We need a five-finger robotic hand, right hand first, to go on the end of our lab arm. The buyers are public universities and technical colleges, and they buy by tender. Price comes first, then how long they can keep it running, so a college technician must be able to change a finger with hand tools and no soldering. Plan on 3,000 a year. Tenders close around 3,000 euro a hand, so it has to leave the factory for 900 or less.

It should work with tools and handles made for people: at most 200 mm from wrist face to middle fingertip, and a palm of at most 85 by 50 mm without the thumb. The arm gives us 350 g. Each finger moves on its own command. The thumb must get out of the way for a carrying grip and come round to pinch. I want 25 N at each fingertip and 20 N at the thumb for a second or two, and 50 kg hanging still from the four bent fingers. Any movement takes 1.5 s at most, end to end. If the emergency stop cuts the power, it must not drop what it holds, and when power returns it must know its pose without moving. It works indoors, dry, at 10 to 35 °C.

The arm's flange is fixed: a face 36 mm across, four M3 screws into the hand on a 28 mm circle, and a 3 mm dowel on the same circle, midway between two screws. Power and CAN come through one XT30 (2+2) plug in that face, 24 V and 57 W at most. We have a general precision shop with printing, sheet metal, milling, turning, gear cutting and board assembly, and regular suppliers for forgings, castings, extrusions, mouldings, rubber, springs, heat treatment and coatings.

The designer's answer:

**What the two grips ask**

1. The carrying grip sets the strength. 490 N over four fingers is 122.5 N each. With the finger bent square and the handle on the middle of its pad, 24.5 mm from the base axis, that is 3.0 N m.
2. The pinch sets the motor. It is worst on a straight finger, where the coupled tip adds to the lever: 25 N × (65 + 0.66 × 31 mm) = 2.1 N m.

**Eleven joints from six motors**

3. Each finger's base, the thumb's swing and its bend are driven; the five tip joints follow. Driving the tips too would take five more gearmotors of 14.7 g. That is 74 g, a fifth of the mass allowed, before any gears.
4. The drives sit in the hand. Motors in a forearm with cords would lighten it, but the flange leaves no room behind the wrist, and a technician would have to re-tension stretched cords. A 12 mm motor stands below each knuckle at a pitch of about 17 mm. The swing motor lies across the lower palm, and the bend motor rides in the thumb.
5. All six drives share one housing and worm stage. That makes 18,000 housings a year, which pays for a casting die and serves the cost aim better than milling them.

**Holding on when the power goes**

6. The last stage is a worm. A self-locking screw pushing a 7 mm crank would also hold, but over 92.6° its lever falls to 7 × cos 46.3° = 4.8 mm at both ends, and the straight finger needs most torque. The worm keeps 7 mm throughout.
7. The worm has one start, module 0.5 and a lead angle of 4.8°. It locks above a friction of tan 4.8° × cos 20° = 0.08. A lithium EP grease at 0.09 to 0.12 should keep it locked.
8. The carrying grip puts 3.0 N m / 7 mm = 429 N on the teeth. Worm and sector are therefore case-hardened 16MnCr5, and the sector is throated to touch along lines. An F4-9M bearing takes the gripping thrust; an MR95 and a bronze bush guide the worm. There is no clutch.

**Torque at each axis**

9. Finger: 3.45 mN m/A × 1.08 A × 80 × 28 × 0.7 × 0.4 = 2.3 N m, against 2.1.
10. Thumb bend: 20 N × (77 + 1.7 × 26 mm) = 2.4 N m. The same motor with a 150:1 gearhead gives 2.5 at 0.67 A.
11. Thumb swing: 20 N sideways at 84 mm is 1.7 N m, against 2.3.
12. The motor is rated for 0.37 A, so full force lasts a second or two; then the worm holds.

**Tips that curl by themselves**

13. A rigid link crosses from the palm side of the base axis to the back of the tip's hinge, and pushes the tip shut as the finger bends. It carries 25 × 31 / 2.6 = 298 N, so it is 1.5 mm hard 301 strip, bowed round the sector's hub. Its eyes see 298 / (2 × 1.5) = 99 MPa. The bow stands 2.5 mm off the line of push and sees more: 298 × 2.5 / 3.24 + 298 / 5.4 = 285 MPa, which hard strip bears. A spring takes up the pins' play.
14. The slot leaves about 1 mm beside the 5 mm sector for the first segment's structure. The drive pin, 4 mm from the axis, presses on each side with 3.0 N m / 4 mm / 2 = 375 N, or 190 MPa on a 2 mm pin in 1 mm of material. Glass-filled nylon would crush, so two 301 plates carry the moment, and mouldings space and clothe them.

**A thumb that clears the handle**

15. A 42CrMo4 bracket holds both thumb sectors. The bend module turns round its own sector, which keeps that motor out of the palm. Notches in the bracket stop each axis 3° past its travel.
16. Two links work the thumb's tip, one on each side, so that it isn't twisted. Together they push with up to 20 × 26 / 3.7 = 141 N.

**A skeleton that stays when the covers come off**

17. A die-cast A380 truss on a 6061 wrist disc carries the palm's five modules. Load-bearing covers would save a piece, but opening them would free the fingers. Each module's rib lies in a 6.4 mm keyway with a dowel and two M2.5 screws.

**Pose, force and wires**

18. A magnet in each output shaft faces an absolute sensor, so nothing has to home. Force is judged from motor current.
19. Each module has a driver board, with a four-core lead to a plug on the main board. The thumb's lead runs on the side away from the grasp. Shell ribs, a guide and a cable tie hold it, so it flexes only across the two joint axes.

**Making**

- Die casting, then machining: frame and housings, with draft and cored hollows. Both shaft bushes' seats are bored in line.
- Stamping: load plates, links, crank plates. Each is one thickness, and pin holes are reamed afterwards.
- Turning: disc, worms, shafts, bushes, crank pins. Milling: bracket, 7075 thumb beam, sector blanks before hobbing.
- Injection moulding: PC-ABS palm covers, PC window, PA6-GF30 finger and thumb mouldings. Fingertips are moulded round their crank plates.
- Compression moulding: nitrile pads. Those on the tips cap the noses, so that a pinch is rubber on rubber.
- Boards are assembled in house, and the tip springs are wound to order.
- Bought: gearmotors, bearings, sensors, magnets, dowels, screws, connectors.

**Assembly and service**

1. Build each module: bushes, worm with bearing and shim, thrust bearing, gearmotor, driver board.
2. Build each finger round its sector, set it in the housing, then fit output shaft, magnet, sensor and the link's anchor pin.
3. Screw frame to disc, then the swing unit and four finger units to the frame.
4. Fit palm cover, thumb, its links and shells.
5. Fit main board, plugs and back cover.

To change a finger, drive the thumb open, since its worms can't be pushed by hand, then switch off the power and take out four screws; both covers come off. Two screws and one plug free the finger.

**Check against the brief**

- Size: met. 102 + 38 + 37 = 177 mm long; palm 73 by 45 mm.
- Mass: missed. The pieces add up to about 400 g against 350: palm 256, fingers 80, thumb 64. Metal worm stages are the price of the carrying grip. The 50 g over is more than three gearmotors weigh; can the arm carry it, and the parts added below?
- Independent fingers, and a thumb that clears and pinches: met, though the index's pad meets the thumb's nose and not its flat.
- Tip forces: to be tested. The margin is about 8% at a finger and less at the thumb, before friction in the pivots, and rests on a worm efficiency of 0.4. If the force falls short, the current limit must rise, and the motors' heat with it. The locked thumb can't give way, so the controller keeps the fingers' sum in a pinch to 20 N.
- 50 kg: missed, since the frame is too weak for a proof pull. The sum assumes equal sharing and a handle at mid-pad; at the pad's outer end the torque is 3.8 N m. The frame's notches are estimated at 100 MPa under this load, and at 115 with 25 N on each straight finger, of the alloy's 160. With the handle at the outer end they see at least 100 × 3.8 / 3.0 = 127 MPa, since the frame lies nearer the line of pull than the base axes do, and would yield in a proof pull at 1.5 times the load, where they see at least 190. They must be thicker, and heavier; by how much has still to be worked out from the stress there. With the handle at the outer end the teeth take 3.8 N m / 7 mm = 543 N, and half as much again in the proof pull; their root stress must be worked out too. Tooth life is unknown, and a hard knock goes straight into the teeth. They must pass that pull after knocks.
- 1.5 s: met. A finger takes 92.6 / 75 = 1.2 s, the swing 1.0 s, the bend 0.9 s.
- Grip without power: missed. The grease's friction of 0.09 is only just above the 0.08 that locks the worm, and vibration could let it creep. Each motor needs a power-off brake, at a cost in mass, money and room; 3.8 N m / (28 × 80) = 1.7 mN m holds a finger without the worm's friction. The brake's type and its place behind the motor have still to be worked out.
- A person's hand in the grip stays caught when the power is cut, until someone opens the grip by key. Each worm therefore ends in a socket for a 1.5 mm hex key, which comes with the hand. The key goes in through a hole over each knuckle, a notch in the back cover for the swing, and a hole in the thumb's heel. A finger takes 92.6 / 360 × 28 = 7.2 turns. The thumb is swung aside first, which gives the key room at its heel. The motor's brake must be weak enough to slip under that key; a finger's, of 1.7 mN m, would slip at about 1.7 × 80 / 0.7 = 190 mN m, since the gearhead's friction adds to it.
- Pose at power-up: met, since all six driven axes have absolute sensors and the tips follow by linkage.
- Indoors, dry, 10 to 35 °C: dry use met, with open vents and gaps. Heat is to be tested, since each finger's motor sheds about 5 W in a full grip.
- Flange and plug: met. The 36 mm face has four M3 threads on a 28 mm circle, a 3 mm dowel hole midway between two of them, and an XT30 (2+2) socket.
- 57 W: met without the brakes. The controller shares out 3.5 A at 12 V, 42 W, or about 47 W at the plug with a 90% converter. Releasing all six brakes must fit in the 10 W left.
- Finger change with hand tools: met for the four fingers, with six screws and one plug. A way to change the thumb is still to be laid down.
- Running life: not shown. Motors and worm stages need an endurance test.
- 3,000 a year and 900 euro: not costed. Shared modules, passive tips, castings and stampings serve them. Since price comes first, the whole hand, brakes included, must be costed before release.
- Worm backlash and end float, 0.04 mm each, let a straight fingertip move about 1 mm. The sensor reads it but can't remove it.

The brakes and the thicker frame aren't in the model that follows. They, the costing and your answer on weight hold up its release.

design.py (build123d, millimetres) builds the pieces and their assembly, and ends with product, the parts list, where each made piece names the folder of its shop programs. Its other words: bodies: what moves as one, the first standing still; joins: how the copies of a body hold; joints: a tree, each at 0 in the pose drawn; loops: pins that close a linkage; couples: gears, screws, belts and cables; springs: their two ends; cables: drawn only; order: each copy with the way it comes from, and how far; show: about six seconds of the product at work; stands: false if it is held, hung or bolted down; mounted: what a wall, door or bench holds; part_of: the larger machine; in_place: wound, tied or threaded where it sits; carries: the load of its use; yearly: how many are made in a year; spec: the ratings, loads, sizes and flows of such a product; drives: what moves each axis; tools: tool points with their payload. Part 1 of 3:

FILE: design.py
"""Five-finger linkage hand, right: eleven joints, six worm-drive servo modules."""

import math
from bisect import bisect
from functools import cache
from itertools import accumulate

from build123d import *


# ---------------------------------------------------------------- axes
# z runs from the wrist to the fingertips, +y out of the palm, +x toward the little finger.
FINGERS = {"index": (-24.2, 2.5, 98, -3), "middle": (-6.9, 0.5, 102.3, 0), "ring": (10.3, 1, 98.3, 3), "little": (27.3, 2.5, 92.5, 5)}  # base axis x, y, z, fan
FINGER_RANGE, FINGER_POSE = 92.6, {"index": 22, "middle": 22, "ring": 22, "little": 21.5}
SWING_AXIS = (-20, 9, 36)
SWING_OPEN, SWING_RANGE, SWING_POSE = 22, 78, 64  # the open thumb stands 22 deg out of the hand's plane
THUMB_OPEN, THUMB_RANGE, THUMB_POSE = 57, 33, 14  # the open thumb leans 57 deg from upright

# ---------------------------------------------------------------- servo module
# Its output axis is x through the origin; the worm stands on the back side, the motor below it.
MODULE, TEETH, SECTOR_TEETH, PRESSURE, BACKLASH = 0.5, 28, 9, 20, 0.04
CENTRES, HELIX = 10, 4.8  # the worm locks itself under 5 deg
PITCH_R = MODULE * TEETH / 2 / math.cos(math.radians(HELIX))
LEAD = 2 * math.pi * PITCH_R / TEETH
SECTOR_W, HUB_R, DRIVE_PIN_AT, SECTOR_MID = 5, 2.25, 4, 226.3  # where the sector's middle points on a straight finger, from +y
THROAT_R, THROAT_HALF, RIM_R = 3.4, 1.6, 7.8  # so far to each side the sector's teeth curve round the worm, and touch it along a line
WORM_D, WORM_ROOT_D, WORM_HALF, WORM_NECK_D = 6.9, 4.7, 2.8, 4.6
COLLAR_D, COLLAR_H, SHOULDER_D, SHOULDER_H = 5.8, 0.6, 4.4, 0.4
# The worm's thrust goes down into a thrust bearing when the finger grips, and up into a bush when it opens.
TOP_BUSH, TOP_BUSH_Z, TOP_JOURNAL_D, END_FLOAT = (3.03, 4.5, 2), 4.8, 3, 0.04  # bore, outside, length
BEARING, BEARING_Z, BEARING_FLOAT = (5, 9, 2.5), -8.2, 0.2  # MR95: bore, outside, width
JOURNAL_PLAY, SEAT_PLAY = 0.02, 0.01  # its inner ring is bonded with retaining compound, its outer ring floats
SHIM, WORM_SEAT, WORM_END = (4, 8, 0.2), -8.4, -9.8  # DIN 988, picked from 0.1 to 0.3 by the gauged depth to leave the end float
THRUST, THRUST_WASHER = (4, 9, 4), 1.2  # F4-9M: bore, outside, height
# One bore takes both bearings and the gearhead's pilot; the gearhead is screwed up to its shoulder with 2 N m.
NOSE_D, NOSE_PITCH, NOSE_L, PILOT_L = 10, 0.5, 2.5, 2.3  # M10x0.5 nose of the gearhead
MOTOR_D, MOTOR_L, MOTOR_FLATS, TAG_AT, TAG_L = 12, 26, (11, 4), 3.5, 1.2  # flats: across, length
THRUST_Z = WORM_SEAT - SHIM[2] - THRUST[2]
MOTOR_Z = THRUST_Z - PILOT_L - NOSE_L
DRIVE_D, DRIVE_FLAT, DRIVE_L, DRIVE_PLAY = 3, 1, 7.3, 0.05  # D shaft of the gearhead
# The worm's thin spigot is bored round and carries no torque; the D lies in the thick journal behind it, and the pilot runs on as room for the broach's chips.
DRIVE_MOUTH_L, DRIVE_BORE_L, BROACH_PILOT, CHIP_ROOM = 1.6, 5, 2.6, 2.2
# With the power off, a 1.5 mm hex key opens the grip; it turns the worm by a socket in its top end.
RELEASE_AF, RELEASE_DEPTH, RELEASE_PILOT = 1.55, 2, (1.6, 2.8)  # pilot: diameter, depth
RELEASE_WAY, RELEASE_GATE = 2, 3  # the key's way through the housing, and through back cover and thumb shells
# The output shaft steps down toward its far end, so that no journal passes a tight hole. It is of austenitic steel, which leaves the magnet's field free.
# Its collar is pressed into the near plate, 0.02 to 0.03 tight; its body slips through both plates, and is bonded over the sector's whole width.
SHAFT_HOLE, SHAFT_COLLAR, SHAFT_D, SHAFT_PLAY, SHAFT_LEAD_IN = 3, 3.03, 2.98, 0.03, 0.1
BOND_HOLE = (0.8, 1.5)  # in the sector's hub, for wicking retaining compound once the shaft is in: diameter, and how far beside the link
SHAFT_X, SHAFT_SEAT_X, SHAFT_L = -5.4, 3.5, 10.6  # its shoulder stops on the near plate
BUSH, END_BUSH, BUSH_X, BUSH_TIGHT, BUSH_EDGE = (3.5, 4.6, 2), (2.9, 4, 1.7), 3.6, 0.03, 0.15  # bore, outside, length
KNOCK_OUT_D = 1.2  # in the floor of the end bush's seat, for a punch that drives the shaft out
MAGNET = (2, 1.5)
SENSOR_R, SENSOR_T, SENSOR_X, SENSOR_SCREW, SENSOR_PLAY = 3.1, 1.4, -5.65, (-1.5, 5.5), 0.04
# A cast rim stands round the sensor and shields it; its milled pocket centres and clocks the sensor, and is open toward the flat lead and the anchor pin.
SENSOR_RIM_H, SENSOR_RIM_DRAFT = 1.3, 6
SENSOR_RIM = [(-4.1, -2.6, 2.6), (-1.8, -4.1, 0.5), (3.3, 1.6, 0.5), (3.3, 2.9, 1), (0.4, 8.7, 3), (-4.9, 8.7, 3)]  # y, z, radius
PIN_D, PIN_RUN, PIN_TIGHT, LEAD_IN = 2, 2.03, 1.98, 0.3  # dowels; holes reamed to run or to grip
PIN_BONDED = 2.07  # the sector's hole leaves room for hardening to move it; retaining compound beds the drive pin while a mandrel aligns the bores
DRIVE_PIN_L, DRIVE_PIN_LEAD_IN, ANCHOR_PIN_X = 6.8, 0.2, -6.2
CRANK_PIN_L, CRANK_PIN_EDGE = 4.6, 0.1  # pressed into both crank plates, it stays within their faces while the link floats on it

KNUCKLE_W, KNUCKLE_TOP, KNUCKLE_BACK, KNUCKLE_LOW, CAST_DRAFT, CAST_STOCK = 12, 9.7, -11.5, -10, 1.2, 0.4
KNUCKLE_PALM = [(3.5, 11, 0), (3.5, 0.3, 3), (5.2, -2, 2.5), (5.2, -5.2, 2.5), (2.2, -7.6, 0.6), (2.2, -12, 0)]  # y, z, radius of its palm edge
BULGE_W, BULGE = 9.6, [(-15, -8), (-15, 0), (-14.7, 4), (-13.8, 7.1), (-11.2, 9.3)]  # y, z of the ramp over the worm
BOSS_R, BOSS_TOP, MOTOR_SEAT_D, CHAMBER_D, RELIEF = 5.9, -5.5, 12.2, 7.6, (3.9, 0.5)
SLOT_W, SLOT_R, SLOT_BACK = 7.5, RIM_R + 0.2, -6.2
SLOT_STEP = (-7.4, -5.9)  # y, z of the step that opens the slot to the bearing's seat, where boring would leave a sliver
RIB_W, RIB_END, MOUNT_Y, MOUNT_SCREWS, MOUNT_DOWEL = 7.2, -21.5, 4, (-11, -19), -15
KEY_W, KEY_H, KEYWAY_W, KEYWAY_H = 6.37, 1.6, 6.4, 1.5  # the rib's milled sides lie in a keyway, which clocks the module and takes side loads
LUG_W, LUG_Y, LUG_BACK, LUG_END, LUG_SCREW = 5.6, -1.6, -3.8, -26.1, -23.9  # seat of the driver board
MOUNT_SCREW_D, MOUNT_HOLE, MOUNT_DEPTHS = 2.5, 2.7, (5.4, 6.4)  # depths of thread and drill
DOWEL_DEPTH, DOWEL_L, DOWEL_OUT = 4.5, 6, 2.2
DRIVER = (10, 21, 0.8)  # driver board
DRIVER_HOLE, DRIVER_LEAD, DRIVER_SENSOR, DRIVER_MOTOR = (0, 18.7), (0, 1.5), (3.7, 17.4), (3.6, 1.5)  # screw and wire pads
DRIVER_PEG, PEG_L = (0, 4.2), 8  # in the thumb, a dowel of the beam holds the board's far end midway between the links
DRIVER_Z = LUG_SCREW - DRIVER_HOLE[1]

# ---------------------------------------------------------------- finger
# The first segment stands along z on the base axis; points are y, z.
HINGE = (-4, 38)
LINK_ANCHOR, LINK_CRANK = (2.5, -3.4), (-1.8, -3.9)  # from the base axis, from the hinge
LINK_T, LINK_EYE, LINK_BOW, LINK_GAP = 1.5, 1.8, 4.2, 2.3  # the link bows round the sector's hub
PLATE_T, PLATE_HUB, PLATE_EYE, PLATE_END, PLATE_BACK, PLATE_PALM, NECK_BACK = 1, 3, 2.5, 2.8, -7, 2.8, -5.8
PLATE_WINDOWS = (-3.8, (19, 24.7, 31), 3)  # y, z, diameter
STOP_PAST, STOP_R, STOP_NOSE = 2, 1.2, (2.4, 4.4, 0.8)  # the plates meet the anchor pin so far past shut, in a hollow under a nose
CROSS_PIN_AT, COVER_SCREW_AT, COVER_SCREW_SEAT, COVER_SCREW_BORE = (-3.3, 8.6), (-4.4, 14.6), -4.6, 4.1
SPACER = [(NECK_BACK, 5.6, 0.6), (-0.5, 5.6, 0.8), (-3.2, 17.2, 0.8), (PLATE_BACK, 17.2, 0.6), (PLATE_BACK, 13, 1), (NECK_BACK, 11, 1)]
SHELL_ROWS = [(10.8, 6, -8.8, 6.2), (14.4, 6, -8.9, 6.2), (17.8, 5.7, -8.5, 4.8), (23, 5.5, -8.5, 3.9), (29, 5.5, -9.1, 3.9), (34.5, 5.6, -10.3, 3.2),
              (43, 5.6, -10.5, 2.8)]  # z, half width, back, palm
SHELL_FULL, SHELL_EDGE, SHELL_TOP, EAR_R, CHANNEL_W, CHANNEL_BACK, BLIND_X, PIN_SLIP = (4, 4.4), 2, 35.9, 3.4, 7.1, -7.1, 4.6, 2.1
SHELL_LIP, SHELL_KNEE = (1.4, 0.9), 29.6  # the bevel of the shell's upper edge: across, down; where its palm edges fall away to the ears
SHELL_DISH, SHELL_DISH_R = [(14, -9.1), (17.8, -8.2), (23, -8.1), (28, -8.6), (32.4, -10)], 30  # the shallow dish in the shell's back: z, y of its floor
HINGE_PIN_L = 9  # it slips through plates and cranks; two grooves in the shell's ears take its ends
PAD_Z, PAD_W, PAD_H = (17.8, 31.2), 9.6, 5.6
CARRIER_Y, CARRIER_Z, CARRIER_GROOVE, PEGS, PEG_D = (-1.1, 5.4), (19.2, 30), (2.4, 4.2), ((0.3, 21.4), (0.3, 28)), 1.8  # groove: width, roof
# A coil spring pulls the tip toward the palm, and so takes up the play of the linkage's pins; the angle sensor reads the play of the worm.
SPRING_WIRE, SPRING_D, SPRING_PIN, SPRING_ANCHOR, SPRING_ARM, SPRING_ANGLE = 0.3, 2.1, (1, 4), (3, 20.6), 3.1, 63
# The tip lies along z from its hinge, already turned toward the palm by TIP_SET.
TIP_SET, TIP_MID, TIP_NOSE, TONGUE_W, NOTCH_R, NOTCH_RISE, SKIRT_Z = 22, -1.2, 6.5, 4.7, 3.7, 38, -3.5
TIP_ROWS = [(-6, 5.3, -4.6, 3.8), (2, 5.6, -6.6, 4.1), (12, 5.7, -8.9, 3.5), (20, 5.5, -8.4, 2.5), (27, 5.2, -6.8, 2.3), (39.2, 4.6, -4.8, 2.5)]  # z, half width, back, palm
TIP_FULL, TIP_POCKET, PLUG_DEPTH = (2.8, 3.2), (7.2, 13, 29, -4.6), 2  # pocket: width, from, to, floor
TIP_SEAT = (-0.2, 9.5, 30, 57)  # the pad's seat: y, from z, and the z and angle at which it falls away, so that the rubber caps the nose
CRANK_T, CRANK_X = (TONGUE_W - LINK_GAP) / 2, (-TONGUE_W / 2, LINK_GAP / 2)  # two bronze plates turn on the hinge pin and hold the crank pin
CRANK_HEEL, CRANK_TANG, CRANK_KEY, SPRING_EYE = (-3.6, -3.9, 0.6), ((-2, 10.5, 0.8), (-4.2, 10.5, 0.8)), (-2.3, 6.8, 2), 1.3

# ---------------------------------------------------------------- thumb, all
# The bracket's points are radius and height from the swing axis; the body's are y, z of its module.
BEND_AXIS, THUMB_ANCHOR, BRACKET_W, FORK_GAP, FORK_DEPTH, FORK_CORNER, FORK_EYE = (22, -5), (15.5, 1.2), 7, 5.05, 4.6, 2.1, 2.8
SWING_END, BEND_SECTOR = -6.4, -40  # end of the swing fork, clocking of the bend sector
NOTCH_W, BEND_LOBE = 2.5, (4.2, 62, 2.3)  # each fork has a notch, whose ends meet the anchor pin 3 deg past open and shut; the lobe round one: reach, angle, radius
GUIDE_SCREW, GUIDE_Y, GUIDE_WAY, GUIDE_GROOVE = (11.5, 0), (1.9, 7.1), ((11.3, 6.3, -9), (6, 3.5, -10.9)), (1.5, 2.7)  # groove: width, floor
GUIDE_DEPTHS = (3.2, 4)  # thread, drill
GUIDE = [(13.3, 1.9, 1.6), (9.8, 1.9, 1.6), (9.8, -7.9, 0.5), (6, -9.25, 0.3), (6, -12.6, 0.3), (11.3, -10.7, 0.3), (11.3, -3, 1), (13.3, -1.6, 1)]
THUMB_HINGE, THUMB_CRANK, THUMB_LINK_T, THUMB_LINK_X = (-3, -50.6), (-3.8, 3.05), 1, 5.95
BEAM_W, BEAM_TOP, BEAM_START, BEAM_KNEE, BEAM_END, BEAM_SCREWS = 6, 8, -8.4, -41.2, 2.7, ((6, -28), (6, -34.6))
SADDLE_W, SADDLE_TOP, SADDLE_END = 9, 7.4, -21.8  # the beam's wide end, with the keyway for the module
THUMB_ROWS = [(-12.6, -16.2, 8, 10.2), (-3, -17.4, 9.8, 10.3), (10, -18, 10.6, 10.2), (26, -18, 10.5, 9.7), (42.6, -18, 9.8, 9.5), (50.6, -15.4, 8, 9.5),
              (59, -14.4, 7, 9.4)]  # along, back, palm, half width
THUMB_FULL, THUMB_WALL, THUMB_HEEL, THUMB_CHEEK, THUMB_BOSS = 4.2, 1.3, 5, 6.4, (5, 3.4, 1.3)  # boss: outside, counterbore, floor
# Two forked ribs of the outer shell hold the thumb's lead against the module, clear of the link's sweep. The first squeezes it, as its strain relief.
LEAD_D, LEAD_Y, LEAD_RIBS = 1.4, -3.2, ((-20, -3.7, -4.9), (-8, -6.1, -8))  # z, and x of each rib's tip and of its notch's floor
LEAD_RIB, LEAD_NOTCH = (4.4, 0.9), 1.5  # width and thickness at the tip; the notch's width
THUMB_TIP_ROWS = [(-6.7, 5.85, -6.7, 6.7), (7, 5.85, -6.7, 6.7), (14, 7.2, -6.5, 6.8), (22, 7.4, -5.4, 6.9), (35, 6.8, -3.2, 6.6)]  # along, half width, back, palm
THUMB_TIP_FULL, THUMB_SEAT, THUMB_POCKET = (3.4, 3.4), (3, 10.5, 23, 55), (9.6, 10.8, 22, -2)
THUMB_LUG_R, THUMB_LUG_W, THUMB_LUG_FOOT = 2.6, 11.4, (-5.8, 6)  # a lug carries the link's pin out to both links; where it runs into the tip

# ---------------------------------------------------------------- palm
DISC_D, DISC_SHOWN, SPIGOT_D, DISC_H = 36, 2.2, 35, 6
FLANGE_PCD, FLANGE_DOWEL = 28, (9.9, -9.9, 3)  # four M3 and a dowel for the arm's adapter
FOOT_SCREWS, FOOT_DOWEL = ((-8.7, 1.6), (8.7, 1.6), (-8.7, 11.4), (8.7, 11.4)), (0, 3)
FOOT_SCREW_D, FOOT_BORE, FOOT_GRIP, FOOT_HOLE_L = 2.5, 4.9, 2.2, 4.8
SOCKET, SOCKET_Y, SOCKET_EARS, SOCKET_FLANGE = (12.6, 5.4, 10), -6.2, 9, 1.5  # XT30 (2+2) panel socket
# With 25 N on each of four straight fingers the frame's notches see 115 MPa at most, and under the hook load 100 MPa; the alloy yields at 160 MPa.
# With the handle at the pads' outer end they see at least 127 MPa, and 190 in a proof pull, so the frame must still be thickened.
WEB_Y, WEB_T, MOUNT_GRIP, SPOT_D, FRAME_GAP = 7.3, 2, 2, 5, 0.3  # the gap lets the palm cover bear on the frame under a grip
HAT_Y, HAT_LOW, HAT_STEP, HAT_Z, HAT_X, HAT_RAMP = 13.3, 10.3, 2.9, (29.3, 42.7), (-11.9, 20), 2  # the bridge over the swing module
FOOT = [(-2, 11.6, 4), (WEB_Y, 13.2, 4.6), (12.8, 12, 4.3), (16.4, 7.4, 4)]  # y, half width, height
FRAME_RIB, FRAME_LEG, FRAME_PAD_W, TAB_W, TAB_ROOT, TAB_END, BRIDGE_NODES = 3.2, 5.3, 9.4, 10.2, -23, -8, (-7.5, 6.8, 17.6)
FRAME_TOP, CELL_R, SWING_GRIP = 21, 1.5, 4  # the ribs' greatest height, the corners between them, and the bridge under the swing module's screws
PAD_RAMP, HAT_ARCH, SWING_DOWEL_DEPTH = 2.6, (3.2, 7), 3.2  # the seats run out on slopes; the low roof's ramp and radius; a blind hole
LEG_SPREAD, LEG_KNEES = 2.4, (12, 30.1)  # the pocket between the legs widens upward; heights between which the leg under the bridge's deep side flares
BRIDGE_CORE, BRIDGE_CORE_X, BRIDGE_CORE_DRAFT = (13.9, 15.9, 21.8, 44.2, 0.9), 8, 3  # a slide hollows that side of the bridge: y, y, z, z, radius
FRAME_WEBS = [[(-10, 7, 0), (11, 7, 0), (11, 14, 3), (21, 20.6, 3), (21, 26, 0), (-11, 26.6, 0), (-15.2, 25.4, 2), (-15, 20.6, 3), (-10, 14, 3)],
              [(18.5, 45.6, 0), (33.6, 46.2, 2.4), (33.6, 51.4, 2.4), (20.6, 55, 0)], [(-29, 48.6, 2.4), (-9, 47.4, 0), (-19, 68, 0), (-29, 54, 2)]]
COVER_SCREWS, PALM_SCREW, COVER_TAB_Z = ((0, 15.3), (-2.2, 54.5), (31.5, 48.8)), (-25.5, 52), 66
FRAME_BOSS_D, FRAME_BOSS_H, PALM_BOSS_H, COVER_HOLE = 4.8, 2, 1.2, 2.3
COVER_POST_L, COVER_POST_TIP, COVER_BOSS_D, COVER_BOSS_BORE = 18, 4, 4, 1.7  # spacers stand on short bosses that are cored down to the wall
BOARD_POSTS, POST_L, POST_Y, BOARD_T = ((-12, 23.3), (18, 23.3), (0, 49)), 16, 6.8, 1.2
POST_AF, TIE, TIE_Y, TIE_HEAD, LEAD_BOW = 3, (1.8, 0.8), -0.8, (3.2, 2.6, 3), 4.8  # a cable tie binds the thumb's lead to the first post: width, thickness
BOARD_OUTLINE = [(21, 18.5, 2), (22, 24, 5), (22, 44.4, 1), (3.2, 44.4, 1), (3.2, 51.8, 1.5), (-3.2, 51.8, 1.5), (-3.2, 44.4, 1), (-19.9, 44.4, 1),
                 (-19.9, 18.5, 2)]
# The headers lie along the board's edges, on the face that is open when the back cover is off: x, z, and the way that each opens, from -z toward +x.
BOARD_SOCKETS = {"index": (-15, 41.1, 180), "middle": (-7, 41.1, 180), "ring": (7.2, 41.1, 180), "little": (18.7, 39.4, 90), "swing": (18.7, 30.6, 90),
                 "thumb": (-16.6, 30.2, 270)}
BOARD_SUPPLY, PLUG_GRIP = (7.6, 29, 0), 0.02
LEAD_HEADER, SUPPLY_HEADER = (6, 2.9, -1.7, 2.6, 2), (13.5, 5.6, -2, 5.5, 3.5)  # JST SH and ZE: width, height, back, mouth, and how far the plug stands out
WALL, SEAM, TOP_ROUND, PALM_SLOPE, DRAFT = 1.5, 0.15, 2, 33, 1
# z, thumb side, little-finger side, back, palm, fullness
COVER_ROWS = [(3, -18.8, 18.8, -18.8, 18.8, 2), (5, -19.9, 19.9, -19.9, 19.9, 2), (8.5, -20.1, 20.1, -20.1, 20, 2), (12, -22.8, 22.8, -20.3, 20, 2.1),
              (18, -27.8, 27.4, -20.8, 20, 2.5),
              (27, -31.8, 31.4, -21.5, 21, 3), (39, -34.2, 34.4, -21.9, 22.2, 3.5), (54, -35.4, 37, -21.6, 21.6, 3.9), (66, -35.3, 37.8, -20.8, 20.4, 4.2),
              (78, -34.9, 37.6, -20, 18.8, 4.4),
              (90, -33.8, 36.6, -19, 17.6, 4.6), (104, -32, 35, -17.8, 16, 4.6)]
ARCH = [(-40, 90.8), (-27, 96.7), (-10, 99.5), (9, 97.7), (27.5, 91.4), (36, 85), (42, 77.5)]  # x, z of the covers' top edge
RIM_DIP = (31.5, 82, 6.4)  # from x, z at the seam, its fall from the back
CREASE = [(-30, 58.2, 0.1), (-21, 58.8, 0.5), (-9, 58.8, 0.6), (1.5, 57.2, 0.6), (11, 53.2, 0.5), (19, 47.6, 0.35), (27, 38.5, 0.1)]  # x, z, depth
VENT, VENT_ROWS = (2, 0.8), [((5, 10),), ((2, 13),), ((1, 16),), ((0, 17),), ((0, 19),), ((0, 20),), ((1, 2), (15, 21)), ((18, 22),), ((20, 23),), ((22, 24),),
                             ((23, 25),), ((24, 26),), ((25, 26),)]
VENT_CORNER, VENT_ACROSS, VENT_DOWN, VENT_GROWTH = (-28.6, 76.2), (2.22, -0.19), (-0.1, -2.42), 0.0035
LIGHT_Z, LIGHT, LIGHT_SEAT, LIGHT_FACE, LIGHT_FLANGE = 34.7, (10, 3.4), -19.6, -21.7, (13.6, 6.4, 1)
FACET, FACET_TILT, FACET_WALL, PAD_SINK, PALM_PAD_T = (20.9, 42), 8.6, 1.7, 0.5, 1.6  # the palm's flat: y at z
PALM_PAD = [(-22, 19, 4), (2.4, 19, 5), (3.4, -4, 4), (19, -4, 5), (23, 18, 20), (21, 33, 5), (-7, 40, 20), (-22, 36, 4)]
THUMB_WINDOW = (-10, 21.5, 45.5, 5)  # edge in x, from z, to z, corner; open to the seam, so that the cover lifts off past the thumb


# ---------------------------------------------------------------- outlines and lofts
def polar(r, angle, centre=(0, 0)):
    return (centre[0] + r * math.cos(math.radians(angle)), centre[1] + r * math.sin(math.radians(angle)))


def turned(point, angle):
    """The point turned anticlockwise about the origin."""
    return polar(math.hypot(*point), math.degrees(math.atan2(point[1], point[0])) + angle)


def belt(circles):
    """The outline of a belt laid anticlockwise round circles (u, v, radius); a negative radius makes a hollow curve."""
    pairs = list(zip(circles, circles[1:] + circles[:1]))
    normals = [math.degrees(math.atan2(b[1] - a[1], b[0] - a[0]) - math.acos((a[2] - b[2]) / math.dist(a[:2], b[:2]))) for a, b in pairs]
    edges = []
    for (a, b), before, after in zip(pairs, normals[-1:] + normals, normals):
        if a[2]:
            sweep = (after - before) % 360 - 360 * (a[2] < 0)
            edges.append(Edge.make_three_point_arc(*(polar(a[2], before + sweep * t, a) for t in (0, 0.5, 1))))
        edges.append(Edge.make_line(polar(a[2], after, a), polar(b[2], after, b)))
    return Face(Wire(edges))


def corners(points):
    """A polygon through (u, v, corner radius)."""
    if sum(a[0] * b[1] - b[0] * a[1] for a, b in zip(points, points[1:] + points[:1])) < 0:
        points = points[::-1]
    circles = []
    for a, b, c in zip(points[-1:] + points, points, points[1:] + points[:1]):
        come, go = math.atan2(b[1] - a[1], b[0] - a[0]), math.atan2(c[1] - b[1], c[0] - b[0])
        turn = (go - come + math.pi) % math.tau - math.pi
        r = math.copysign(b[2], turn)
        circles.append((*polar(r / math.cos(turn / 2), math.degrees(come + turn / 2) + 90, b), r))
    return belt(circles)


def across(outline, width, centre=0):
    """An outline in y, z drawn out along x."""
    return Solid.extrude(Plane.YZ.offset(centre - width / 2) * outline, (width, 0, 0))


def facing(y):
    """The plane at y that looks out of the palm; its u is z and its v is x."""
    return Plane((0, y, 0), (0, 0, 1), (0, 1, 0))


def inset(points, by):
    """A polygon (u, v, radius) with its sides moved inward."""
    way = math.copysign(1, sum(a[0] * b[1] - b[0] * a[1] for a, b in zip(points, points[1:] + points[:1])))
    moved = []
    for a, b, c in zip(points[-1:] + points, points, points[1:] + points[:1]):
        come, go = math.atan2(b[1] - a[1], b[0] - a[0]), math.atan2(c[1] - b[1], c[0] - b[0])
        turn = (go - come + math.pi) % math.tau - math.pi
        moved.append((*polar(way * by / math.cos(turn / 2), math.degrees(come + turn / 2) + 90, b), b[2] and b[2] - by * way * math.copysign(1, turn)))
    return moved


def drafted(points, y0, y1, draft):
    """A polygon (x, z, radius) at y0, drawn to y1 with draft; a negative draft widens it."""
    far = inset(points, abs(y1 - y0) * math.tan(math.radians(draft)))
    return Solid.make_loft([(Plane.XZ.offset(-y) * corners(p)).outer_wire() for y, p in ((y0, points), (y1, far))], ruled=True)


def box(u0, u1, v0, v1, r=0):
    return [(u0, v0, r), (u1, v0, r), (u1, v1, r), (u0, v1, r)]


def post(d, start, way, length, draft=0):
    """A round pin from start along way; with draft it narrows."""
    at = Plane(start, z_dir=way)
    return Solid.make_cone(d / 2, d / 2 - length * math.tan(math.radians(draft)), length, at) if draft else Solid.make_cylinder(d / 2, length, at)


def turned_part(profile):
    """A round piece from its profile (radius, z)."""
    with BuildPart() as part:
        with BuildSketch(Plane.XZ):
            Polygon(*profile, align=None)
        revolve(axis=Axis.Z)
    return part.part


def lead_in(d, start, way, size=LEAD_IN):
    """The chamfer at the mouth of a hole that runs from start along way."""
    return post(d + 2 * size + 1, Vector(start) - Vector(way) * 0.5, way, size + 0.7, 45)


def cross_section(x, y0, y1, z0, z1, n, mid, slope, side):
    """The outline across X at x: y0 to y1 wide at height mid, z0 to z1 high, as full as n (above, below). Both halves lean in from mid by slope."""
    y, half, edges = (y0 + y1) / 2, (y1 - y0) / 2, []
    for high, power in zip((z1 - mid, z0 - mid), n):
        lean = min(slope * abs(high), 0.6 * half)
        turns = [k * math.pi / 400 for k in range(401)]
        rise = [abs(math.sin(t)) ** (2 / power) if 0 < k < 400 else 0 for k, t in enumerate(turns)]
        fine = [Vector(x, y + (half - lean * r) * math.copysign(abs(math.cos(t)) ** (2 / power), math.cos(t)), mid + high * r) for t, r in zip(turns, rise)]
        run = [0, *accumulate((b - a).length for a, b in zip(fine, fine[1:]))]
        spots = [(bisect(run, s := run[-1] * k / 12) - 1, s) for k in range(1, 12)]
        points = [fine[0], *(fine[i] + (fine[i + 1] - fine[i]) * ((s - run[i]) / (run[i + 1] - run[i])) for i, s in spots), fine[-1]]
        ways = [Vector(0, -lean, way * high).normalized() * (run[-1] / 12) for way in (1, -1)]
        edges.append(Edge.make_spline(points, ways, parameters=list(range(13)), scale=False))
    return Wire([edges[side < 0], Edge.make_line((x, y0, mid), (x, y1, mid))] if side else edges)


def rounded(row, depth, how):
    """Rows that close an end over depth: a "dome", a barrel about "y" or "z", or "flat" with an edge of that radius."""
    x, y0, y1, z0, z1, *full, mid = row
    y, out = (y0 + y1) / 2, []
    for f in (0.12, 0.2, 0.3, 0.4, 0.5, 0.6, 0.7, 0.8, 0.87, 0.93, 0.97, 0.99, 1)[:9 if how == "dome" else 13]:
        fy, fz = {"dome": (f, f), "y": (1, f), "z": (f, 1 - (1 - f) ** 4 * 1.3), "flat": (1, 1)}[how]
        edge = abs(depth) * (1 - f) * (how == "flat")
        out.append((x + depth * (1 - math.sqrt(1 - f * f)), y + (y0 - y) * fy + edge, y + (y1 - y) * fy - edge, mid + (z0 - mid) * fz + edge,
                    mid + (z1 - mid) * fz - edge, *full, mid))
    return out


def even(rows, count):
    """Rows at even steps, on curves that pass through the given ones and never overshoot them."""
    steps = [math.hypot(b[0] - a[0], max(abs(v - u) for u, v in zip(a[1:5], b[1:5]))) for a, b in zip(rows, rows[1:])]
    rates = [[(v - u) / h for u, v in zip(a, b)] for a, b, h in zip(rows, rows[1:], steps)]
    slopes = [rates[0], *([2 * p * q / (p + q) if p * q > 0 else 0 for p, q in zip(a, b)] for a, b in zip(rates, rates[1:])), rates[-1]]
    out = []
    for i in range(count):
        s, k = i * sum(steps) / (count - 1), 0
        while k < len(steps) - 1 and s > steps[k]:
            s, k = s - steps[k], k + 1
        t, h = s / steps[k], steps[k]
        out.append([(1 + 2 * t) * (1 - t) ** 2 * a + t * (1 - t) ** 2 * h * p + t * t * (3 - 2 * t) * b + t * t * (t - 1) * h * q
                    for a, b, p, q in zip(rows[k], rows[k + 1], slopes[k], slopes[k + 1])])
    return out


def body(rows, at, wall=0.0, start=None, end=None, side=0, count=24):
    """A smooth, drafted solid along X of the plane through rows (x, y0, y1, z0, z1, fullness above, below, mid).
    start, end: (depth, how) close the ends. With wall: the room inside. side: only the half above (1) or below (-1) mid."""
    around = lambda r: [(r[max(k - 1, 0)], r[min(k + 1, len(r) - 1)]) for k in range(len(r))]
    if wall:
        rows = [(r[0], *(r[i] + wall * math.hypot(1, (b[i] - a[i]) / (b[0] - a[0])) * (1 if i % 2 else -1) for i in range(1, 5)), *r[5:])
                for r, (a, b) in zip(rows, around(rows))]
    for way, how in ((1, start), (-1, end)):
        first, *rest = rows[::way]
        first = (first[0] + way * (wall if how else -bool(wall)), *first[1:])
        rows = ((rounded(first, way * max(how[0] - wall, 1), how[1]) if how else [first]) + rest)[::way]
    rows = even(rows, count)
    steep = [min(math.hypot(1, max(abs(b[1] - a[1]), abs(b[2] - a[2])) / (b[0] - a[0])), 4) for a, b in around(rows)]
    return Solid.make_loft([at * cross_section(*r[:5], r[5:7], r[7] - side * bool(wall), math.tan(math.radians(1.5)) * s, side) for r, s in zip(rows, steep)])


def limb(rows, full, mid, **ends):
    """A symmetric body along z from rows (z, half width, back, palm)."""
    return body([(z, -half, half, back, palm, *full, mid) for z, half, back, palm in rows], facing(0), **ends)


# ---------------------------------------------------------------- linkages and places
def curl(anchor, hinge, crank, way):
    """How far the tip of a four-bar turns (way: -1 clockwise) when the link's anchor has moved from anchor[0] to anchor[1], seen from the segment."""
    pin = lambda angle: [h + c for h, c in zip(hinge, turned(crank, way * angle))]
    length, low, high = math.dist(anchor[0], pin(0)), -10, 110
    for _ in range(50):
        mid = (low + high) / 2
        low, high = (mid, high) if math.dist(anchor[1], pin(mid)) < length else (low, mid)
    return mid


def finger_curl(bend):
    return curl((LINK_ANCHOR, turned(LINK_ANCHOR, bend)), HINGE, LINK_CRANK, -1)


def thumb_anchor(bend):
    """The bracket's link pin, seen from the thumb's body."""
    r, z = turned((THUMB_ANCHOR[0] - BEND_AXIS[0], THUMB_ANCHOR[1] - BEND_AXIS[1]), THUMB_OPEN - bend)
    return (-r, -z)


def thumb_curl(bend):
    return curl((thumb_anchor(0), thumb_anchor(bend)), THUMB_HINGE, THUMB_CRANK, 1)


def laid_link(start, end, now_start, now_end):
    way = lambda a, b: math.degrees(math.atan2(b[1] - a[1], b[0] - a[0]))
    return Pos(0, *now_start) * Rot(way(now_start, now_end) - way(start, end), 0, 0) * Pos(0, -start[0], -start[1])


def summed(a, b):
    return (a[0] + b[0], a[1] + b[1])


FLAT = Plane.YZ.location  # lays a piece drawn in x, y into y, z
KNUCKLES = {name: Pos(x, y, z) * Rot(0, fan, 0) for name, (x, y, z, fan) in FINGERS.items()}
FIRSTS = {name: at * Rot(-FINGER_POSE[name], 0, 0) for name, at in KNUCKLES.items()}
TIPS = {name: at * Pos(0, *HINGE) * Rot(-finger_curl(FINGER_POSE[name]) - TIP_SET, 0, 0) for name, at in FIRSTS.items()}
LINK_END = summed(HINGE, LINK_CRANK)
TIP_CRANK = turned(LINK_CRANK, TIP_SET)
LINKS = {name: at * laid_link(LINK_ANCHOR, LINK_END, turned(LINK_ANCHOR, FINGER_POSE[name]), summed(HINGE, turned(LINK_CRANK, -finger_curl(FINGER_POSE[name]))))
         for name, at in FIRSTS.items()}
SPRING_LUG = polar(SPRING_ARM, SPRING_ANGLE)
SWING = Pos(SWING_AXIS) * Rot(0, -90, 0)
BRACKET = Pos(SWING_AXIS) * Rot(0, 0, 180 - SWING_OPEN - SWING_POSE)
THUMB = BRACKET * Pos(BEND_AXIS[0], 0, BEND_AXIS[1]) * Rot(0, THUMB_OPEN - THUMB_POSE, 0) * Plane((0, 0, 0), (0, -1, 0), (0, 0, -1)).location
THUMB_TIP = THUMB * Pos(0, *THUMB_HINGE) * Rot(thumb_curl(THUMB_POSE), 0, 0) * Rot(0, 180, 0)
THUMB_LINK_END = summed(THUMB_HINGE, THUMB_CRANK)
THUMB_LINK = THUMB * laid_link(thumb_anchor(0), THUMB_LINK_END, thumb_anchor(THUMB_POSE), summed(THUMB_HINGE, turned(THUMB_CRANK, thumb_curl(THUMB_POSE))))
MODULES = {**KNUCKLES, "swing": SWING, "thumb": THUMB}
# where each sector's middle points, from its module's +y toward +z
SECTORS = {**{name: SECTOR_MID - bend for name, bend in FINGER_POSE.items()}, "swing": SECTOR_MID - SWING_POSE,
           "thumb": 180 + BEND_SECTOR + THUMB_OPEN - THUMB_POSE}
WORMS = {name: at * Pos(0, -CENTRES, 0) * Rot(0, 0, 90 + TEETH * (SECTORS[name] - 180)) for name, at in MODULES.items()}
FACET_PLANE = Plane((0, *FACET), (1, 0, 0), (0, -math.cos(math.radians(FACET_TILT)), -math.sin(math.radians(FACET_TILT))))  # looks into the hand
BOARD = Plane.XZ.offset(POST_L - POST_Y).location
SOCKETS = {name: BOARD * Pos(x, z, BOARD_T) * Rot(Z=way) for name, (x, z, way) in {**BOARD_SOCKETS, "supply": BOARD_SUPPLY}.items()}
PEG_Z = DRIVER_Z + DRIVER_PEG[1]
TIED_LEAD = -POST_AF / math.sqrt(3) - LEAD_D / 2  # from the post's axis
DRIVER_AT = Pos(0, LUG_Y, DRIVER_Z) * Plane((0, 0, 0), (-1, 0, 0), (0, 1, 0)).location


# ---------------------------------------------------------------- covers
@cache
def cover_body(side, wall=0.0):
    return body([(z, x0, x1, back, palm, n, n, side * SEAM) for z, x0, x1, back, palm, n in COVER_ROWS], facing(0), wall, side=side, count=44)


def above_arch(drop, slope):
    """All that lies above the covers' top edge, which falls from the seam by slope (deg) toward the palm."""
    fall = math.tan(math.radians(slope))
    line = [Vector(x, -30, z - drop + 30 * fall) for x, z in ARCH]
    rim = [line[-1], line[-1] + Vector(0, 0, 70), line[0] + Vector(0, 0, 70), line[0]]
    return Solid.extrude(Face(Wire([Edge.make_spline(line), *(Edge.make_line(a, b) for a, b in zip(rim, rim[1:]))])), (0, 60, -60 * fall))


def round_top(solid, side, radius):
    """Rounds the edge along the arch."""
    with BuildPart() as part:
        add(solid)
        fillet(part.edges().filter_by(lambda e: e.bounding_box().min.Z > 70 and e.bounding_box().size.X > 40 and e.center().Y * side > 8 and e.bounding_box().size.Y > 8), radius)
    return part.part.solid()


def knuckle_notches(side):
    """The openings for the knuckles in the covers' top wall, and the dip of the rim beside the little finger."""
    half = KNUCKLE_W / 2 + 0.4
    back = [(-half - 1.1, 3, 0), (-half - 1, -5.3, 0), (-half, -6.3, 0), (-half + 0.15, -12, 1), (-4.6, -15.5, 2.5), (4.6, -15.5, 2.5), (half - 0.15, -12, 1),
            (half + 0.15, 3, 0)]
    palm = [(-half - 1.2, -6, 0), (half + 0.3, -6, 0), (half, 9.4, 1.5), (-half, 9.4, 1.5), (-half - 0.1, 4.6, 0), (-half - 1, 3.6, 0)]
    start, level, fall = RIM_DIP
    dip = across(corners([(side * 14, level + (fall if side < 0 else 0.3), 0), (0, level, 0), (-side, level, 0), (-side, 100, 0), (side * 14, 99.7, 0)]), 12,
                 start + 6)
    return [dip, *(at * Solid.extrude(Plane.XY.offset(-15) * corners(back if side < 0 else palm), (0, 0, 25)) for at in KNUCKLES.values())]


def vent_places():
    """x, z and direction of each slot: a weave whose mesh widens toward the little finger."""
    for row, spans in enumerate(VENT_ROWS):
        for col in (c for first, last in spans for c in range(first, last + 1)):
            along = col * (1 + VENT_GROWTH * (col - row))
            yield (*(o + a * along + d * row for o, a, d in zip(VENT_CORNER, VENT_ACROSS, VENT_DOWN)), (row + col) % 2 == 0)


@cache
def back_cover_features():
    """The back cover's outer body, its room, what stands inside it and what is cut from outside."""
    whole = cover_body(-1)
    outer = round_top(whole - above_arch(0, -DRAFT), -1, TOP_ROUND)
    room = cover_body(-1, WALL) - above_arch(WALL + 0.2, -DRAFT)
    skin = lambda x, z: min(p.Y for p, _ in whole.find_intersection_points(Axis((x, -40, z), (0, 1, 0))))
    beyond = Solid.make_box(100, 30, 80, Plane((-50, -31, 8))) - cover_body(-1, WALL / 2)
    hollows = []
    for x, z, depth in CREASE:
        line = [Vector(x, skin(x, z + up) + sink, z + up) for up, sink in ((-1.2, -0.25), (2.4, depth), (16, -0.25))]
        hollows.append(Wire.make_polygon([*line, Vector(x, -26, z + 16), Vector(x, -26, z - 1.2)]))
    with BuildSketch(Plane.XZ.offset(8)) as slots:
        for x, z, upright in vent_places():
            with Locations((x, z)):
                SlotOverall(*VENT, rotation=90 * upright - 3)
        with Locations((0, LIGHT_Z)):
            SlotOverall(*LIGHT)
    holes = [Solid.extrude(f, (0, -20, 0)) for f in slots.sketch.faces()]
    seats = [(x, WEB_Y - COVER_POST_L, z) for x, z in COVER_SCREWS]
    bosses = [(post(COVER_BOSS_D, at, (0, -1, 0), 12, -0.5) - beyond).solids().sort_by(Axis.Y)[-1]
              - post(COVER_BOSS_BORE, at, (0, -1, 0), at[1] - skin(*at[::2]) - WALL - 0.4) for at in seats]
    seat = drafted(box(-7.5, 7.5, LIGHT_Z - 4, LIGHT_Z + 4, 2), skin(0, LIGHT_Z) + 0.8, LIGHT_SEAT, 5)
    tabs = []
    for side in (-1, 1):
        wall = max(abs(p.X) for p, _ in room.find_intersection_points(Axis((0, -0.5, COVER_TAB_Z), (side, 0, 0))) if p.X * side > 0)
        profile = corners([(side * (wall + dx), y, 0) for dx, y in ((0.5, -20), (0.5, -0.6), (-0.1, -0.6), (-0.3, 1.8), (-1.1, 1.8), (-1.5, -20))])
        rib = Solid.extrude(Plane.XY.offset(COVER_TAB_Z - 2) * profile, (0, 0, 4)) & drafted(box(-45, 45, COVER_TAB_Z - 0.55, COVER_TAB_Z + 0.55), 2, -21, -0.6)
        tabs.append((rib - beyond).solids().sort_by(Axis.Y)[-1])
    return outer, room, [*bosses, *tabs, seat], Solid.make_loft(hollows), holes


@cache
def make_back_cover():
    outer, room, inside, scoop, holes = back_cover_features()
    with BuildPart() as cover:
        add(outer)
        add(room, mode=Mode.SUBTRACT)
        add(knuckle_notches(-1), mode=Mode.SUBTRACT)
        add(post(SPIGOT_D + 0.2, (0, 0, 0), (0, 0, 1), DISC_H + 1), mode=Mode.SUBTRACT)
        add(inside)  # bosses, tabs that locate the palm cover, and the light's seat
        add(scoop, mode=Mode.SUBTRACT)
        y, z, half = SWING_AXIS[1] - CENTRES, SWING_AXIS[2], RELEASE_GATE / 2
        add(across(belt([(y, z, half), (y + 4, z - half - 0.1, 0), (y + 4, z + half + 0.1, 0)]), 10, -35), mode=Mode.SUBTRACT)  # for the swing worm's key
        add(holes, mode=Mode.SUBTRACT)
    return cover.part


def palm_flat(depth):
    """All that lies outside the palm's flat, from that depth."""
    return Solid.extrude(FACET_PLANE.offset(depth) * corners(box(-60, 60, -60, 80)), FACET_PLANE.z_dir * -10)


@cache
def palm_cover_features():
    """The palm cover's outer body, its room, its bosses and what is cut from outside."""
    outer = round_top(cover_body(1) - above_arch(0, PALM_SLOPE), 1, TOP_ROUND) - palm_flat(0)
    room = cover_body(1, WALL) - above_arch(WALL + 0.6, PALM_SLOPE) - palm_flat(FACET_WALL)
    floor = WEB_Y + WEB_T
    within = cover_body(1, WALL / 2) - palm_flat(WALL / 2)
    bosses = [post(6.4, (x, floor, z), (0, 1, 0), 12, -DRAFT) & within for x, z in (*COVER_SCREWS, PALM_SCREW)]
    holes = [post(4.2, (x, floor + 1.5, z), (0, 1, 0), 12, -DRAFT) + post(COVER_HOLE, (x, floor, z), (0, 1, 0), 2) for x, z in (*COVER_SCREWS, PALM_SCREW)]
    edge, low, high, corner = THUMB_WINDOW
    window = drafted(box(-50, edge, low, high, corner), -1, 25, -2)
    recess = Solid.extrude(FACET_PLANE.offset(PAD_SINK) * corners(PALM_PAD), FACET_PLANE.z_dir * -2)
    return outer, room, bosses, [*holes, window, recess]


@cache
def make_palm_cover():
    outer, room, bosses, outside = palm_cover_features()
    with BuildPart() as cover:
        add(outer)
        add(room, mode=Mode.SUBTRACT)
        add(knuckle_notches(1), mode=Mode.SUBTRACT)
        add(post(SPIGOT_D + 0.2, (0, 0, 0), (0, 0, 1), DISC_H + 1), mode=Mode.SUBTRACT)
        add(bosses)
        add(outside, mode=Mode.SUBTRACT)  # screw holes, the thumb's window and the pad's recess
    return cover.part


# ---------------------------------------------------------------- knuckle
def knuckle_slot():
    """The room for sector and load plates, open to the top and the palm."""
    profile = belt([(0, 0, SLOT_R), (12, -SLOT_R - 0.3, 0), (12, 14, 0), (SLOT_BACK, 14, 0), (SLOT_BACK, math.sqrt(SLOT_R ** 2 - SLOT_BACK ** 2) + 0.2, 0)])
    y, z = SLOT_STEP
    step = corners([(y, 0, 0), (y, z, 0.3), (0, z - 0.2, 0), (0, 0, 0)])
    return (across(profile, 10) + across(step, 10)) & drafted(box(-SLOT_W / 2, SLOT_W / 2, -12, 15), -SLOT_R - 0.1, 13, -CAST_DRAFT)


def knuckle_ramp():
    """The bulge on the knuckle's back."""
    with BuildPart() as ramp:
        with BuildSketch(Plane.YZ):
            with BuildLine():
                Spline(*BULGE[1:], tangents=((0, 1), (1, 0.5)))
                Polyline(BULGE[-1], (-CENTRES - 0.3, BULGE[-1][1]), (-CENTRES - 0.3, BULGE[0][1]), (BULGE[0][0], BULGE[0][1] + 0.2), BULGE[1])
            make_face()
        extrude(amount=BULGE_W, both=True)
        with BuildSketch(Plane.XY):
            add(corners([(-BULGE_W / 2, -9, 0), (0.2 - BULGE_W / 2, BULGE[0][0] - 0.1, 2.4), (BULGE_W / 2 - 0.2, BULGE[0][0] - 0.1, 2.4),
                         (BULGE_W / 2, -9, 0)]))
        extrude(amount=12, both=True, mode=Mode.INTERSECT)
    return ramp.part


def sensor_outline(play=0):
    return belt([(0, 0, SENSOR_R + play), (*SENSOR_SCREW, 2 + play)])


def sensor_rim(stock):
    """The boss round the sensor, which a slide forms; with stock its pocket is cored."""
    loft_x = lambda *levels: Solid.make_loft([(Plane.YZ.offset(x) * outline).outer_wire() for x, outline in levels], ruled=True)
    top, lean = SENSOR_X - SENSOR_RIM_H, SENSOR_RIM_H * math.tan(math.radians(SENSOR_RIM_DRAFT))
    boss = loft_x((SENSOR_X, corners(SENSOR_RIM)), (top, corners(inset(SENSOR_RIM, lean))))
    return boss - loft_x((SENSOR_X - stock, sensor_outline(-stock)), (top - stock, sensor_outline(lean - stock))) if stock else boss

@cache
def knuckle_casting(stock=0):
    """The gear housing as cast, solid where it is bored; stock stands on the faces that are milled."""
    plan = box(-KNUCKLE_W / 2, KNUCKLE_W / 2, KNUCKLE_LOW, KNUCKLE_TOP, 1)
    side = [(-13, 11, 0), *KNUCKLE_PALM, (-13, -12, 0)]
    ramp, root = knuckle_ramp(), corners([(side * (RIB_W / 2 + wider), LUG_BACK + y, 0)
                                          for side, wider, y in ((-1, 0.4, -2.4), (1, 0.4, -2.4), (1, 0.1, 1), (-1, 0.1, 1))])
    with BuildPart() as knuckle:
        add(drafted(plan, -CENTRES, 8, CAST_DRAFT))
        add(across(corners(side), 14), mode=Mode.INTERSECT)
        add(drafted(plan, -CENTRES, KNUCKLE_BACK, 12))
        add(ramp)
        add(sensor_rim(stock))
        add(post(2 * BOSS_R, (0, -CENTRES, MOTOR_Z - stock), (0, 0, 1), BOSS_TOP - MOTOR_Z + stock))  # takes the gearhead
        # mounting rib and the lug for the driver board
        add(drafted(box(-RIB_W / 2, RIB_W / 2, RIB_END, -SLOT_R - 0.6, 1), LUG_BACK, MOUNT_Y + stock, CAST_DRAFT))
        add(drafted(box(-LUG_W / 2, LUG_W / 2, LUG_END, RIB_END + 2, 1), LUG_BACK, LUG_Y, CAST_DRAFT))
        extrude(Pos(Z=MOTOR_Z - CAST_STOCK) * root, KNUCKLE_LOW + 1 - MOTOR_Z + CAST_STOCK, dir=(0, 0, 1))
        add(knuckle_slot(), mode=Mode.SUBTRACT)
    return knuckle.part


def bush_seat(bush):
    return round(bush[1] - BUSH_TIGHT, 2)


def worm_bore():
    """Radius and z: the gearhead's thread, the seat of pilot and bearings, the worm's chamber and the top bush's seat, each seat with a lead-in."""
    nose, core, low, room, top = NOSE_D / 2, (NOSE_D - NOSE_PITCH) / 2, (BEARING[1] + SEAT_PLAY) / 2, CHAMBER_D / 2, bush_seat(TOP_BUSH) / 2
    thread_end, low_end, top_end = MOTOR_Z + NOSE_L + NOSE_PITCH, BEARING_Z + BEARING[2] + BEARING_FLOAT, TOP_BUSH_Z + TOP_BUSH[2]
    core_end, cone = thread_end + 1.5 * NOSE_PITCH, math.tan(math.radians(31))
    return [(nose, MOTOR_Z), (nose, thread_end), (core, thread_end), (core, core_end), (low, core_end + (core - low) * cone), (low, low_end), (room, low_end),
            (room, TOP_BUSH_Z - (room - top) * cone), (top, TOP_BUSH_Z), (top, top_end), (RELIEF[0] / 2, top_end), (RELIEF[0] / 2, top_end + RELIEF[1])]


@cache
def make_knuckle():
    casting, profile = knuckle_casting(), worm_bore()
    bore = Pos(Y=-CENTRES) * turned_part([(0, MOTOR_Z), *profile, (0, profile[-1][1])])
    with BuildPart() as knuckle:
        add(casting)
        add([bore, post(MOTOR_SEAT_D, (0, -CENTRES, MOTOR_Z), (0, 0, -1), 1)], mode=Mode.SUBTRACT)
        add(post(RELEASE_WAY, (0, -CENTRES, TOP_BUSH_Z), (0, 0, 1), KNUCKLE_TOP), mode=Mode.SUBTRACT)  # for the worm's key
        with BuildSketch(Plane.YZ):
            Circle(KNOCK_OUT_D / 2)
            with Locations(LINK_ANCHOR):
                Circle(PIN_TIGHT / 2)
        extrude(amount=KNUCKLE_W, both=True, mode=Mode.SUBTRACT)
        add([post(bush_seat(BUSH), (0, 0, 0), (-1, 0, 0), KNUCKLE_W), post(bush_seat(END_BUSH), (0, 0, 0), (1, 0, 0), BUSH_X + END_BUSH[2])],
            mode=Mode.SUBTRACT)
        add(across(sensor_outline(SENSOR_PLAY), SENSOR_T, SENSOR_X - SENSOR_T / 2), mode=Mode.SUBTRACT)  # the sensor's pocket
        add(post(1.6, (SENSOR_X, *SENSOR_SCREW), (1, 0, 0), 3), mode=Mode.SUBTRACT)
        with BuildSketch(facing(MOUNT_Y)), Locations(*((MOUNT_DOWEL, side * (KEY_W / 2 + 1)) for side in (-1, 1))):  # the key's sides
            Rectangle(2 * (MOUNT_DOWEL - RIB_END), 2)
        extrude(amount=-KEY_H, mode=Mode.SUBTRACT)
        for z in MOUNT_SCREWS:
            add([post(d, (0, MOUNT_Y, z), (0, -1, 0), depth) for d, depth in zip((MOUNT_SCREW_D, 2.05), MOUNT_DEPTHS)], mode=Mode.SUBTRACT)
        add(post(PIN_TIGHT, (0, MOUNT_Y, MOUNT_DOWEL), (0, -1, 0), DOWEL_DEPTH), mode=Mode.SUBTRACT)
        add([lead_in(PIN_TIGHT, (0, MOUNT_Y, MOUNT_DOWEL), (0, -1, 0)), lead_in(bush_seat(BUSH), (SENSOR_X, 0, 0), (1, 0, 0))], mode=Mode.SUBTRACT)
        add(post(1.6, (0, LUG_Y, LUG_SCREW), (0, -1, 0), 3), mode=Mode.SUBTRACT)
    return knuckle.part


# ---------------------------------------------------------------- finger shells
def finger_channel():
    """The room inside the first segment's shell, open to the palm, and the relief in which the tip's crank swings."""
    swing = math.hypot(*LINK_CRANK) + LINK_EYE + 0.15
    relief = across(belt([(*HINGE, swing), (CHANNEL_BACK + 0.5, 28, 0), (-3, 28, 0)]), 8) & drafted(box(-TONGUE_W / 2 - 0.15, TONGUE_W / 2 + 0.15, 27, 46),
            -10.5, 3, -0.6)
    floor = corners([(CHANNEL_BACK, 4, 0), (11, 4, 0), (11, 46, 0), (CHANNEL_BACK - 1, 46, 0), (CHANNEL_BACK - 1, SHELL_TOP + 0.3, 0),
                     (CHANNEL_BACK, SHELL_TOP - 0.6, 0)])
    return [across(floor, 9) & drafted(box(-CHANNEL_W / 2, CHANNEL_W / 2, 3, 47), CHANNEL_BACK - 1.2, 12, -0.6), relief]


def hinge_grooves():
    """They are open toward the tip, so that the shell slides up over the ends of the hinge pin."""
    y, z = HINGE
    return across(belt([(y, z, PIN_SLIP / 2), (y + PIN_SLIP / 2, z + 30, 0), (y - PIN_SLIP / 2, z + 30, 0)]), 2 * BLIND_X)


def shell_screw_hole():
    return post(2.2, (-CHANNEL_W / 2 + 0.5, *COVER_SCREW_AT), (-1, 0, 0), 30) + post(COVER_SCREW_BORE, (COVER_SCREW_SEAT, *COVER_SCREW_AT), (-1, 0, 0), 30)


@cache
def make_finger_shell():
    outer = limb(SHELL_ROWS, SHELL_FULL, HINGE[0], start=(SHELL_EDGE, "flat"), count=30)
    low, back = SHELL_ROWS[0][0], SHELL_ROWS[-1][2]
    side = belt([(-12, low - 1, 0), (HINGE[0], low - 1, 0), (-1, low - 0.6, 0), (7.5, low + 3.6, 0), (7.5, 15.4, 0), (PLATE_PALM, PAD_Z[0] - 0.2, 0),
                 (PLATE_PALM, SHELL_KNEE, 0), (*HINGE, EAR_R), (HINGE[0] - EAR_R - 0.2, SHELL_TOP, 0), (back + SHELL_LIP[0], SHELL_TOP - 0.1, 0),
                 (back - SHELL_LIP[0], SHELL_TOP - 2 * SHELL_LIP[1], 0)])
    dish = Solid.make_loft([Wire.make_circle(SHELL_DISH_R, Plane((0, y - SHELL_DISH_R, z), (1, 0, 0), (0, 0, 1))) for z, y in SHELL_DISH])
    with BuildPart() as shell:
        add(outer)
        add(across(side, 16), mode=Mode.INTERSECT)
        add(dish, mode=Mode.SUBTRACT)
        add(finger_channel(), mode=Mode.SUBTRACT)
        add([hinge_grooves(), shell_screw_hole()], mode=Mode.SUBTRACT)
    return shell.part


def carrier_groove():
    """The way for link and spring through the pad's carrier."""
    width, roof = CARRIER_GROOVE
    return drafted(box(-width / 2, width / 2, CARRIER_Z[0] - 1, CARRIER_Z[1] + 1), roof, CARRIER_Y[0] - 1, -0.5)


def carrier_block(play=0):
    """The carrier's outside, drafted both ways from the pegs."""
    plan = box(-SECTOR_W / 2 - play, SECTOR_W / 2 + play, CARRIER_Z[0] - play, CARRIER_Z[1] + play, 0.5 + play)
    return [drafted(plan, PEGS[0][0], y, 0.5) for y in (CARRIER_Y[0], CARRIER_Y[1] + play)]


@cache
def make_pad_carrier():
    """It hangs by four pegs in the load plates, holds them apart, and stands up into the pad."""
    y, z = SPRING_ANCHOR
    half = SPRING_PIN[0] / 2 + 0.02
    slot = across(belt([(y, z, half), (y + 4, z - half - 0.05, 0), (y + 4, z + half + 0.05, 0)]), 2 * SECTOR_W)
    block, groove = carrier_block(), carrier_groove()
    with BuildPart() as carrier:
        add(block)
        with BuildSketch(Plane.YZ), Locations(*PEGS):
            Circle(PEG_D / 2)
        extrude(amount=SECTOR_W / 2 + PLATE_T - 0.1, both=True)
        add([groove, slot], mode=Mode.SUBTRACT)  # the spring pulls its pin to the floor of the slot
    return carrier.part


def pad_socket():
    return Pos(0, -PLATE_PALM, -PAD_Z[0]) * carrier_block(0.03)[1]


@cache
def make_finger_pad():
    length = PAD_Z[1] - PAD_Z[0]
    dome = limb([(z, PAD_W / 2, -PAD_H, PAD_H) for z in (0, length / 2, length)], (3, 3), 0, start=(3.5, "y"), end=(3.5, "y"), side=1)
    socket = pad_socket()
    with BuildPart() as pad:
        add(dome)
        add(socket, mode=Mode.SUBTRACT)  # it is bonded over the carrier's top and sides
    return pad.part


@cache
def tip_body():
    return limb(TIP_ROWS, TIP_FULL, TIP_MID, end=(TIP_NOSE, "dome"), count=30)


def tip_notch():
    """What is taken from the tip's root, to clear the plates and the ears."""
    return belt([(0, 0, NOTCH_R), (-NOTCH_R - 0.02, SKIRT_Z, 0), (-9, SKIRT_Z - 2, 0), (-9, -9, 0), (9, -9, 0),
                 (*polar(14, NOTCH_RISE, polar(NOTCH_R, NOTCH_RISE + 90)), 0)])


def pad_zone(y, z, knee, angle):
    """All that is rubber: the palm side of a tip, and its nose."""
    return across(corners([(y, z, 0), (y + 8, z - 3, 0), (y + 8, 50, 0), (*polar(20, 180 - angle, (y, knee)), 0), (y, knee, 0)]), 20)


def tip_pocket(pocket, y, start=None, play=0, depth=None):
    """The coring under a pad; with a start, play and a depth, the pad's plug."""
    width, first, end, floor = pocket
    half, first, top = width / 2 - play, (start or first) + play, y + 6 * (not depth)
    grow = (top - y) * math.tan(math.radians(2))
    plan = [(-half - grow, first - grow, 1.5), (half + grow, first - grow, 1.5), (half - 0.9 + grow, end - play + grow, 2.2),
            (0.9 - half - grow, end - play + grow, 2.2)]
    return drafted(plan, top, y - depth if depth else floor, 2)


def crank_outline():
    """Hub, eyes for link and spring, and the tang that the tip is moulded round."""
    return belt([(*TIP_CRANK, LINK_EYE), (0, 0, PLATE_END), (*SPRING_LUG, SPRING_EYE), *CRANK_TANG, CRANK_HEEL])


def crank_holes():
    """y, z and diameter: hinge pin, crank pin, spring pin."""
    return [(0, 0, PIN_RUN), (*TIP_CRANK, PIN_TIGHT), (*SPRING_LUG, SPRING_PIN[0] + 0.05)]


@cache
def make_crank_plate():
    return flat_piece(crank_outline(), CRANK_T, [*crank_holes(), CRANK_KEY])


def crank_plates():
    return [FLAT * Pos(Z=x) * make_crank_plate() for x in CRANK_X]


def spring_room():
    """Between the crank plates, for the spring's loop."""
    y, z = SPRING_LUG
    return across(belt([(y, z, SPRING_D / 2 + 0.3), (y - 1, 0, 0), (y + 6, 0, 0), (y + 6, z + 1.4, 0)]), LINK_GAP)
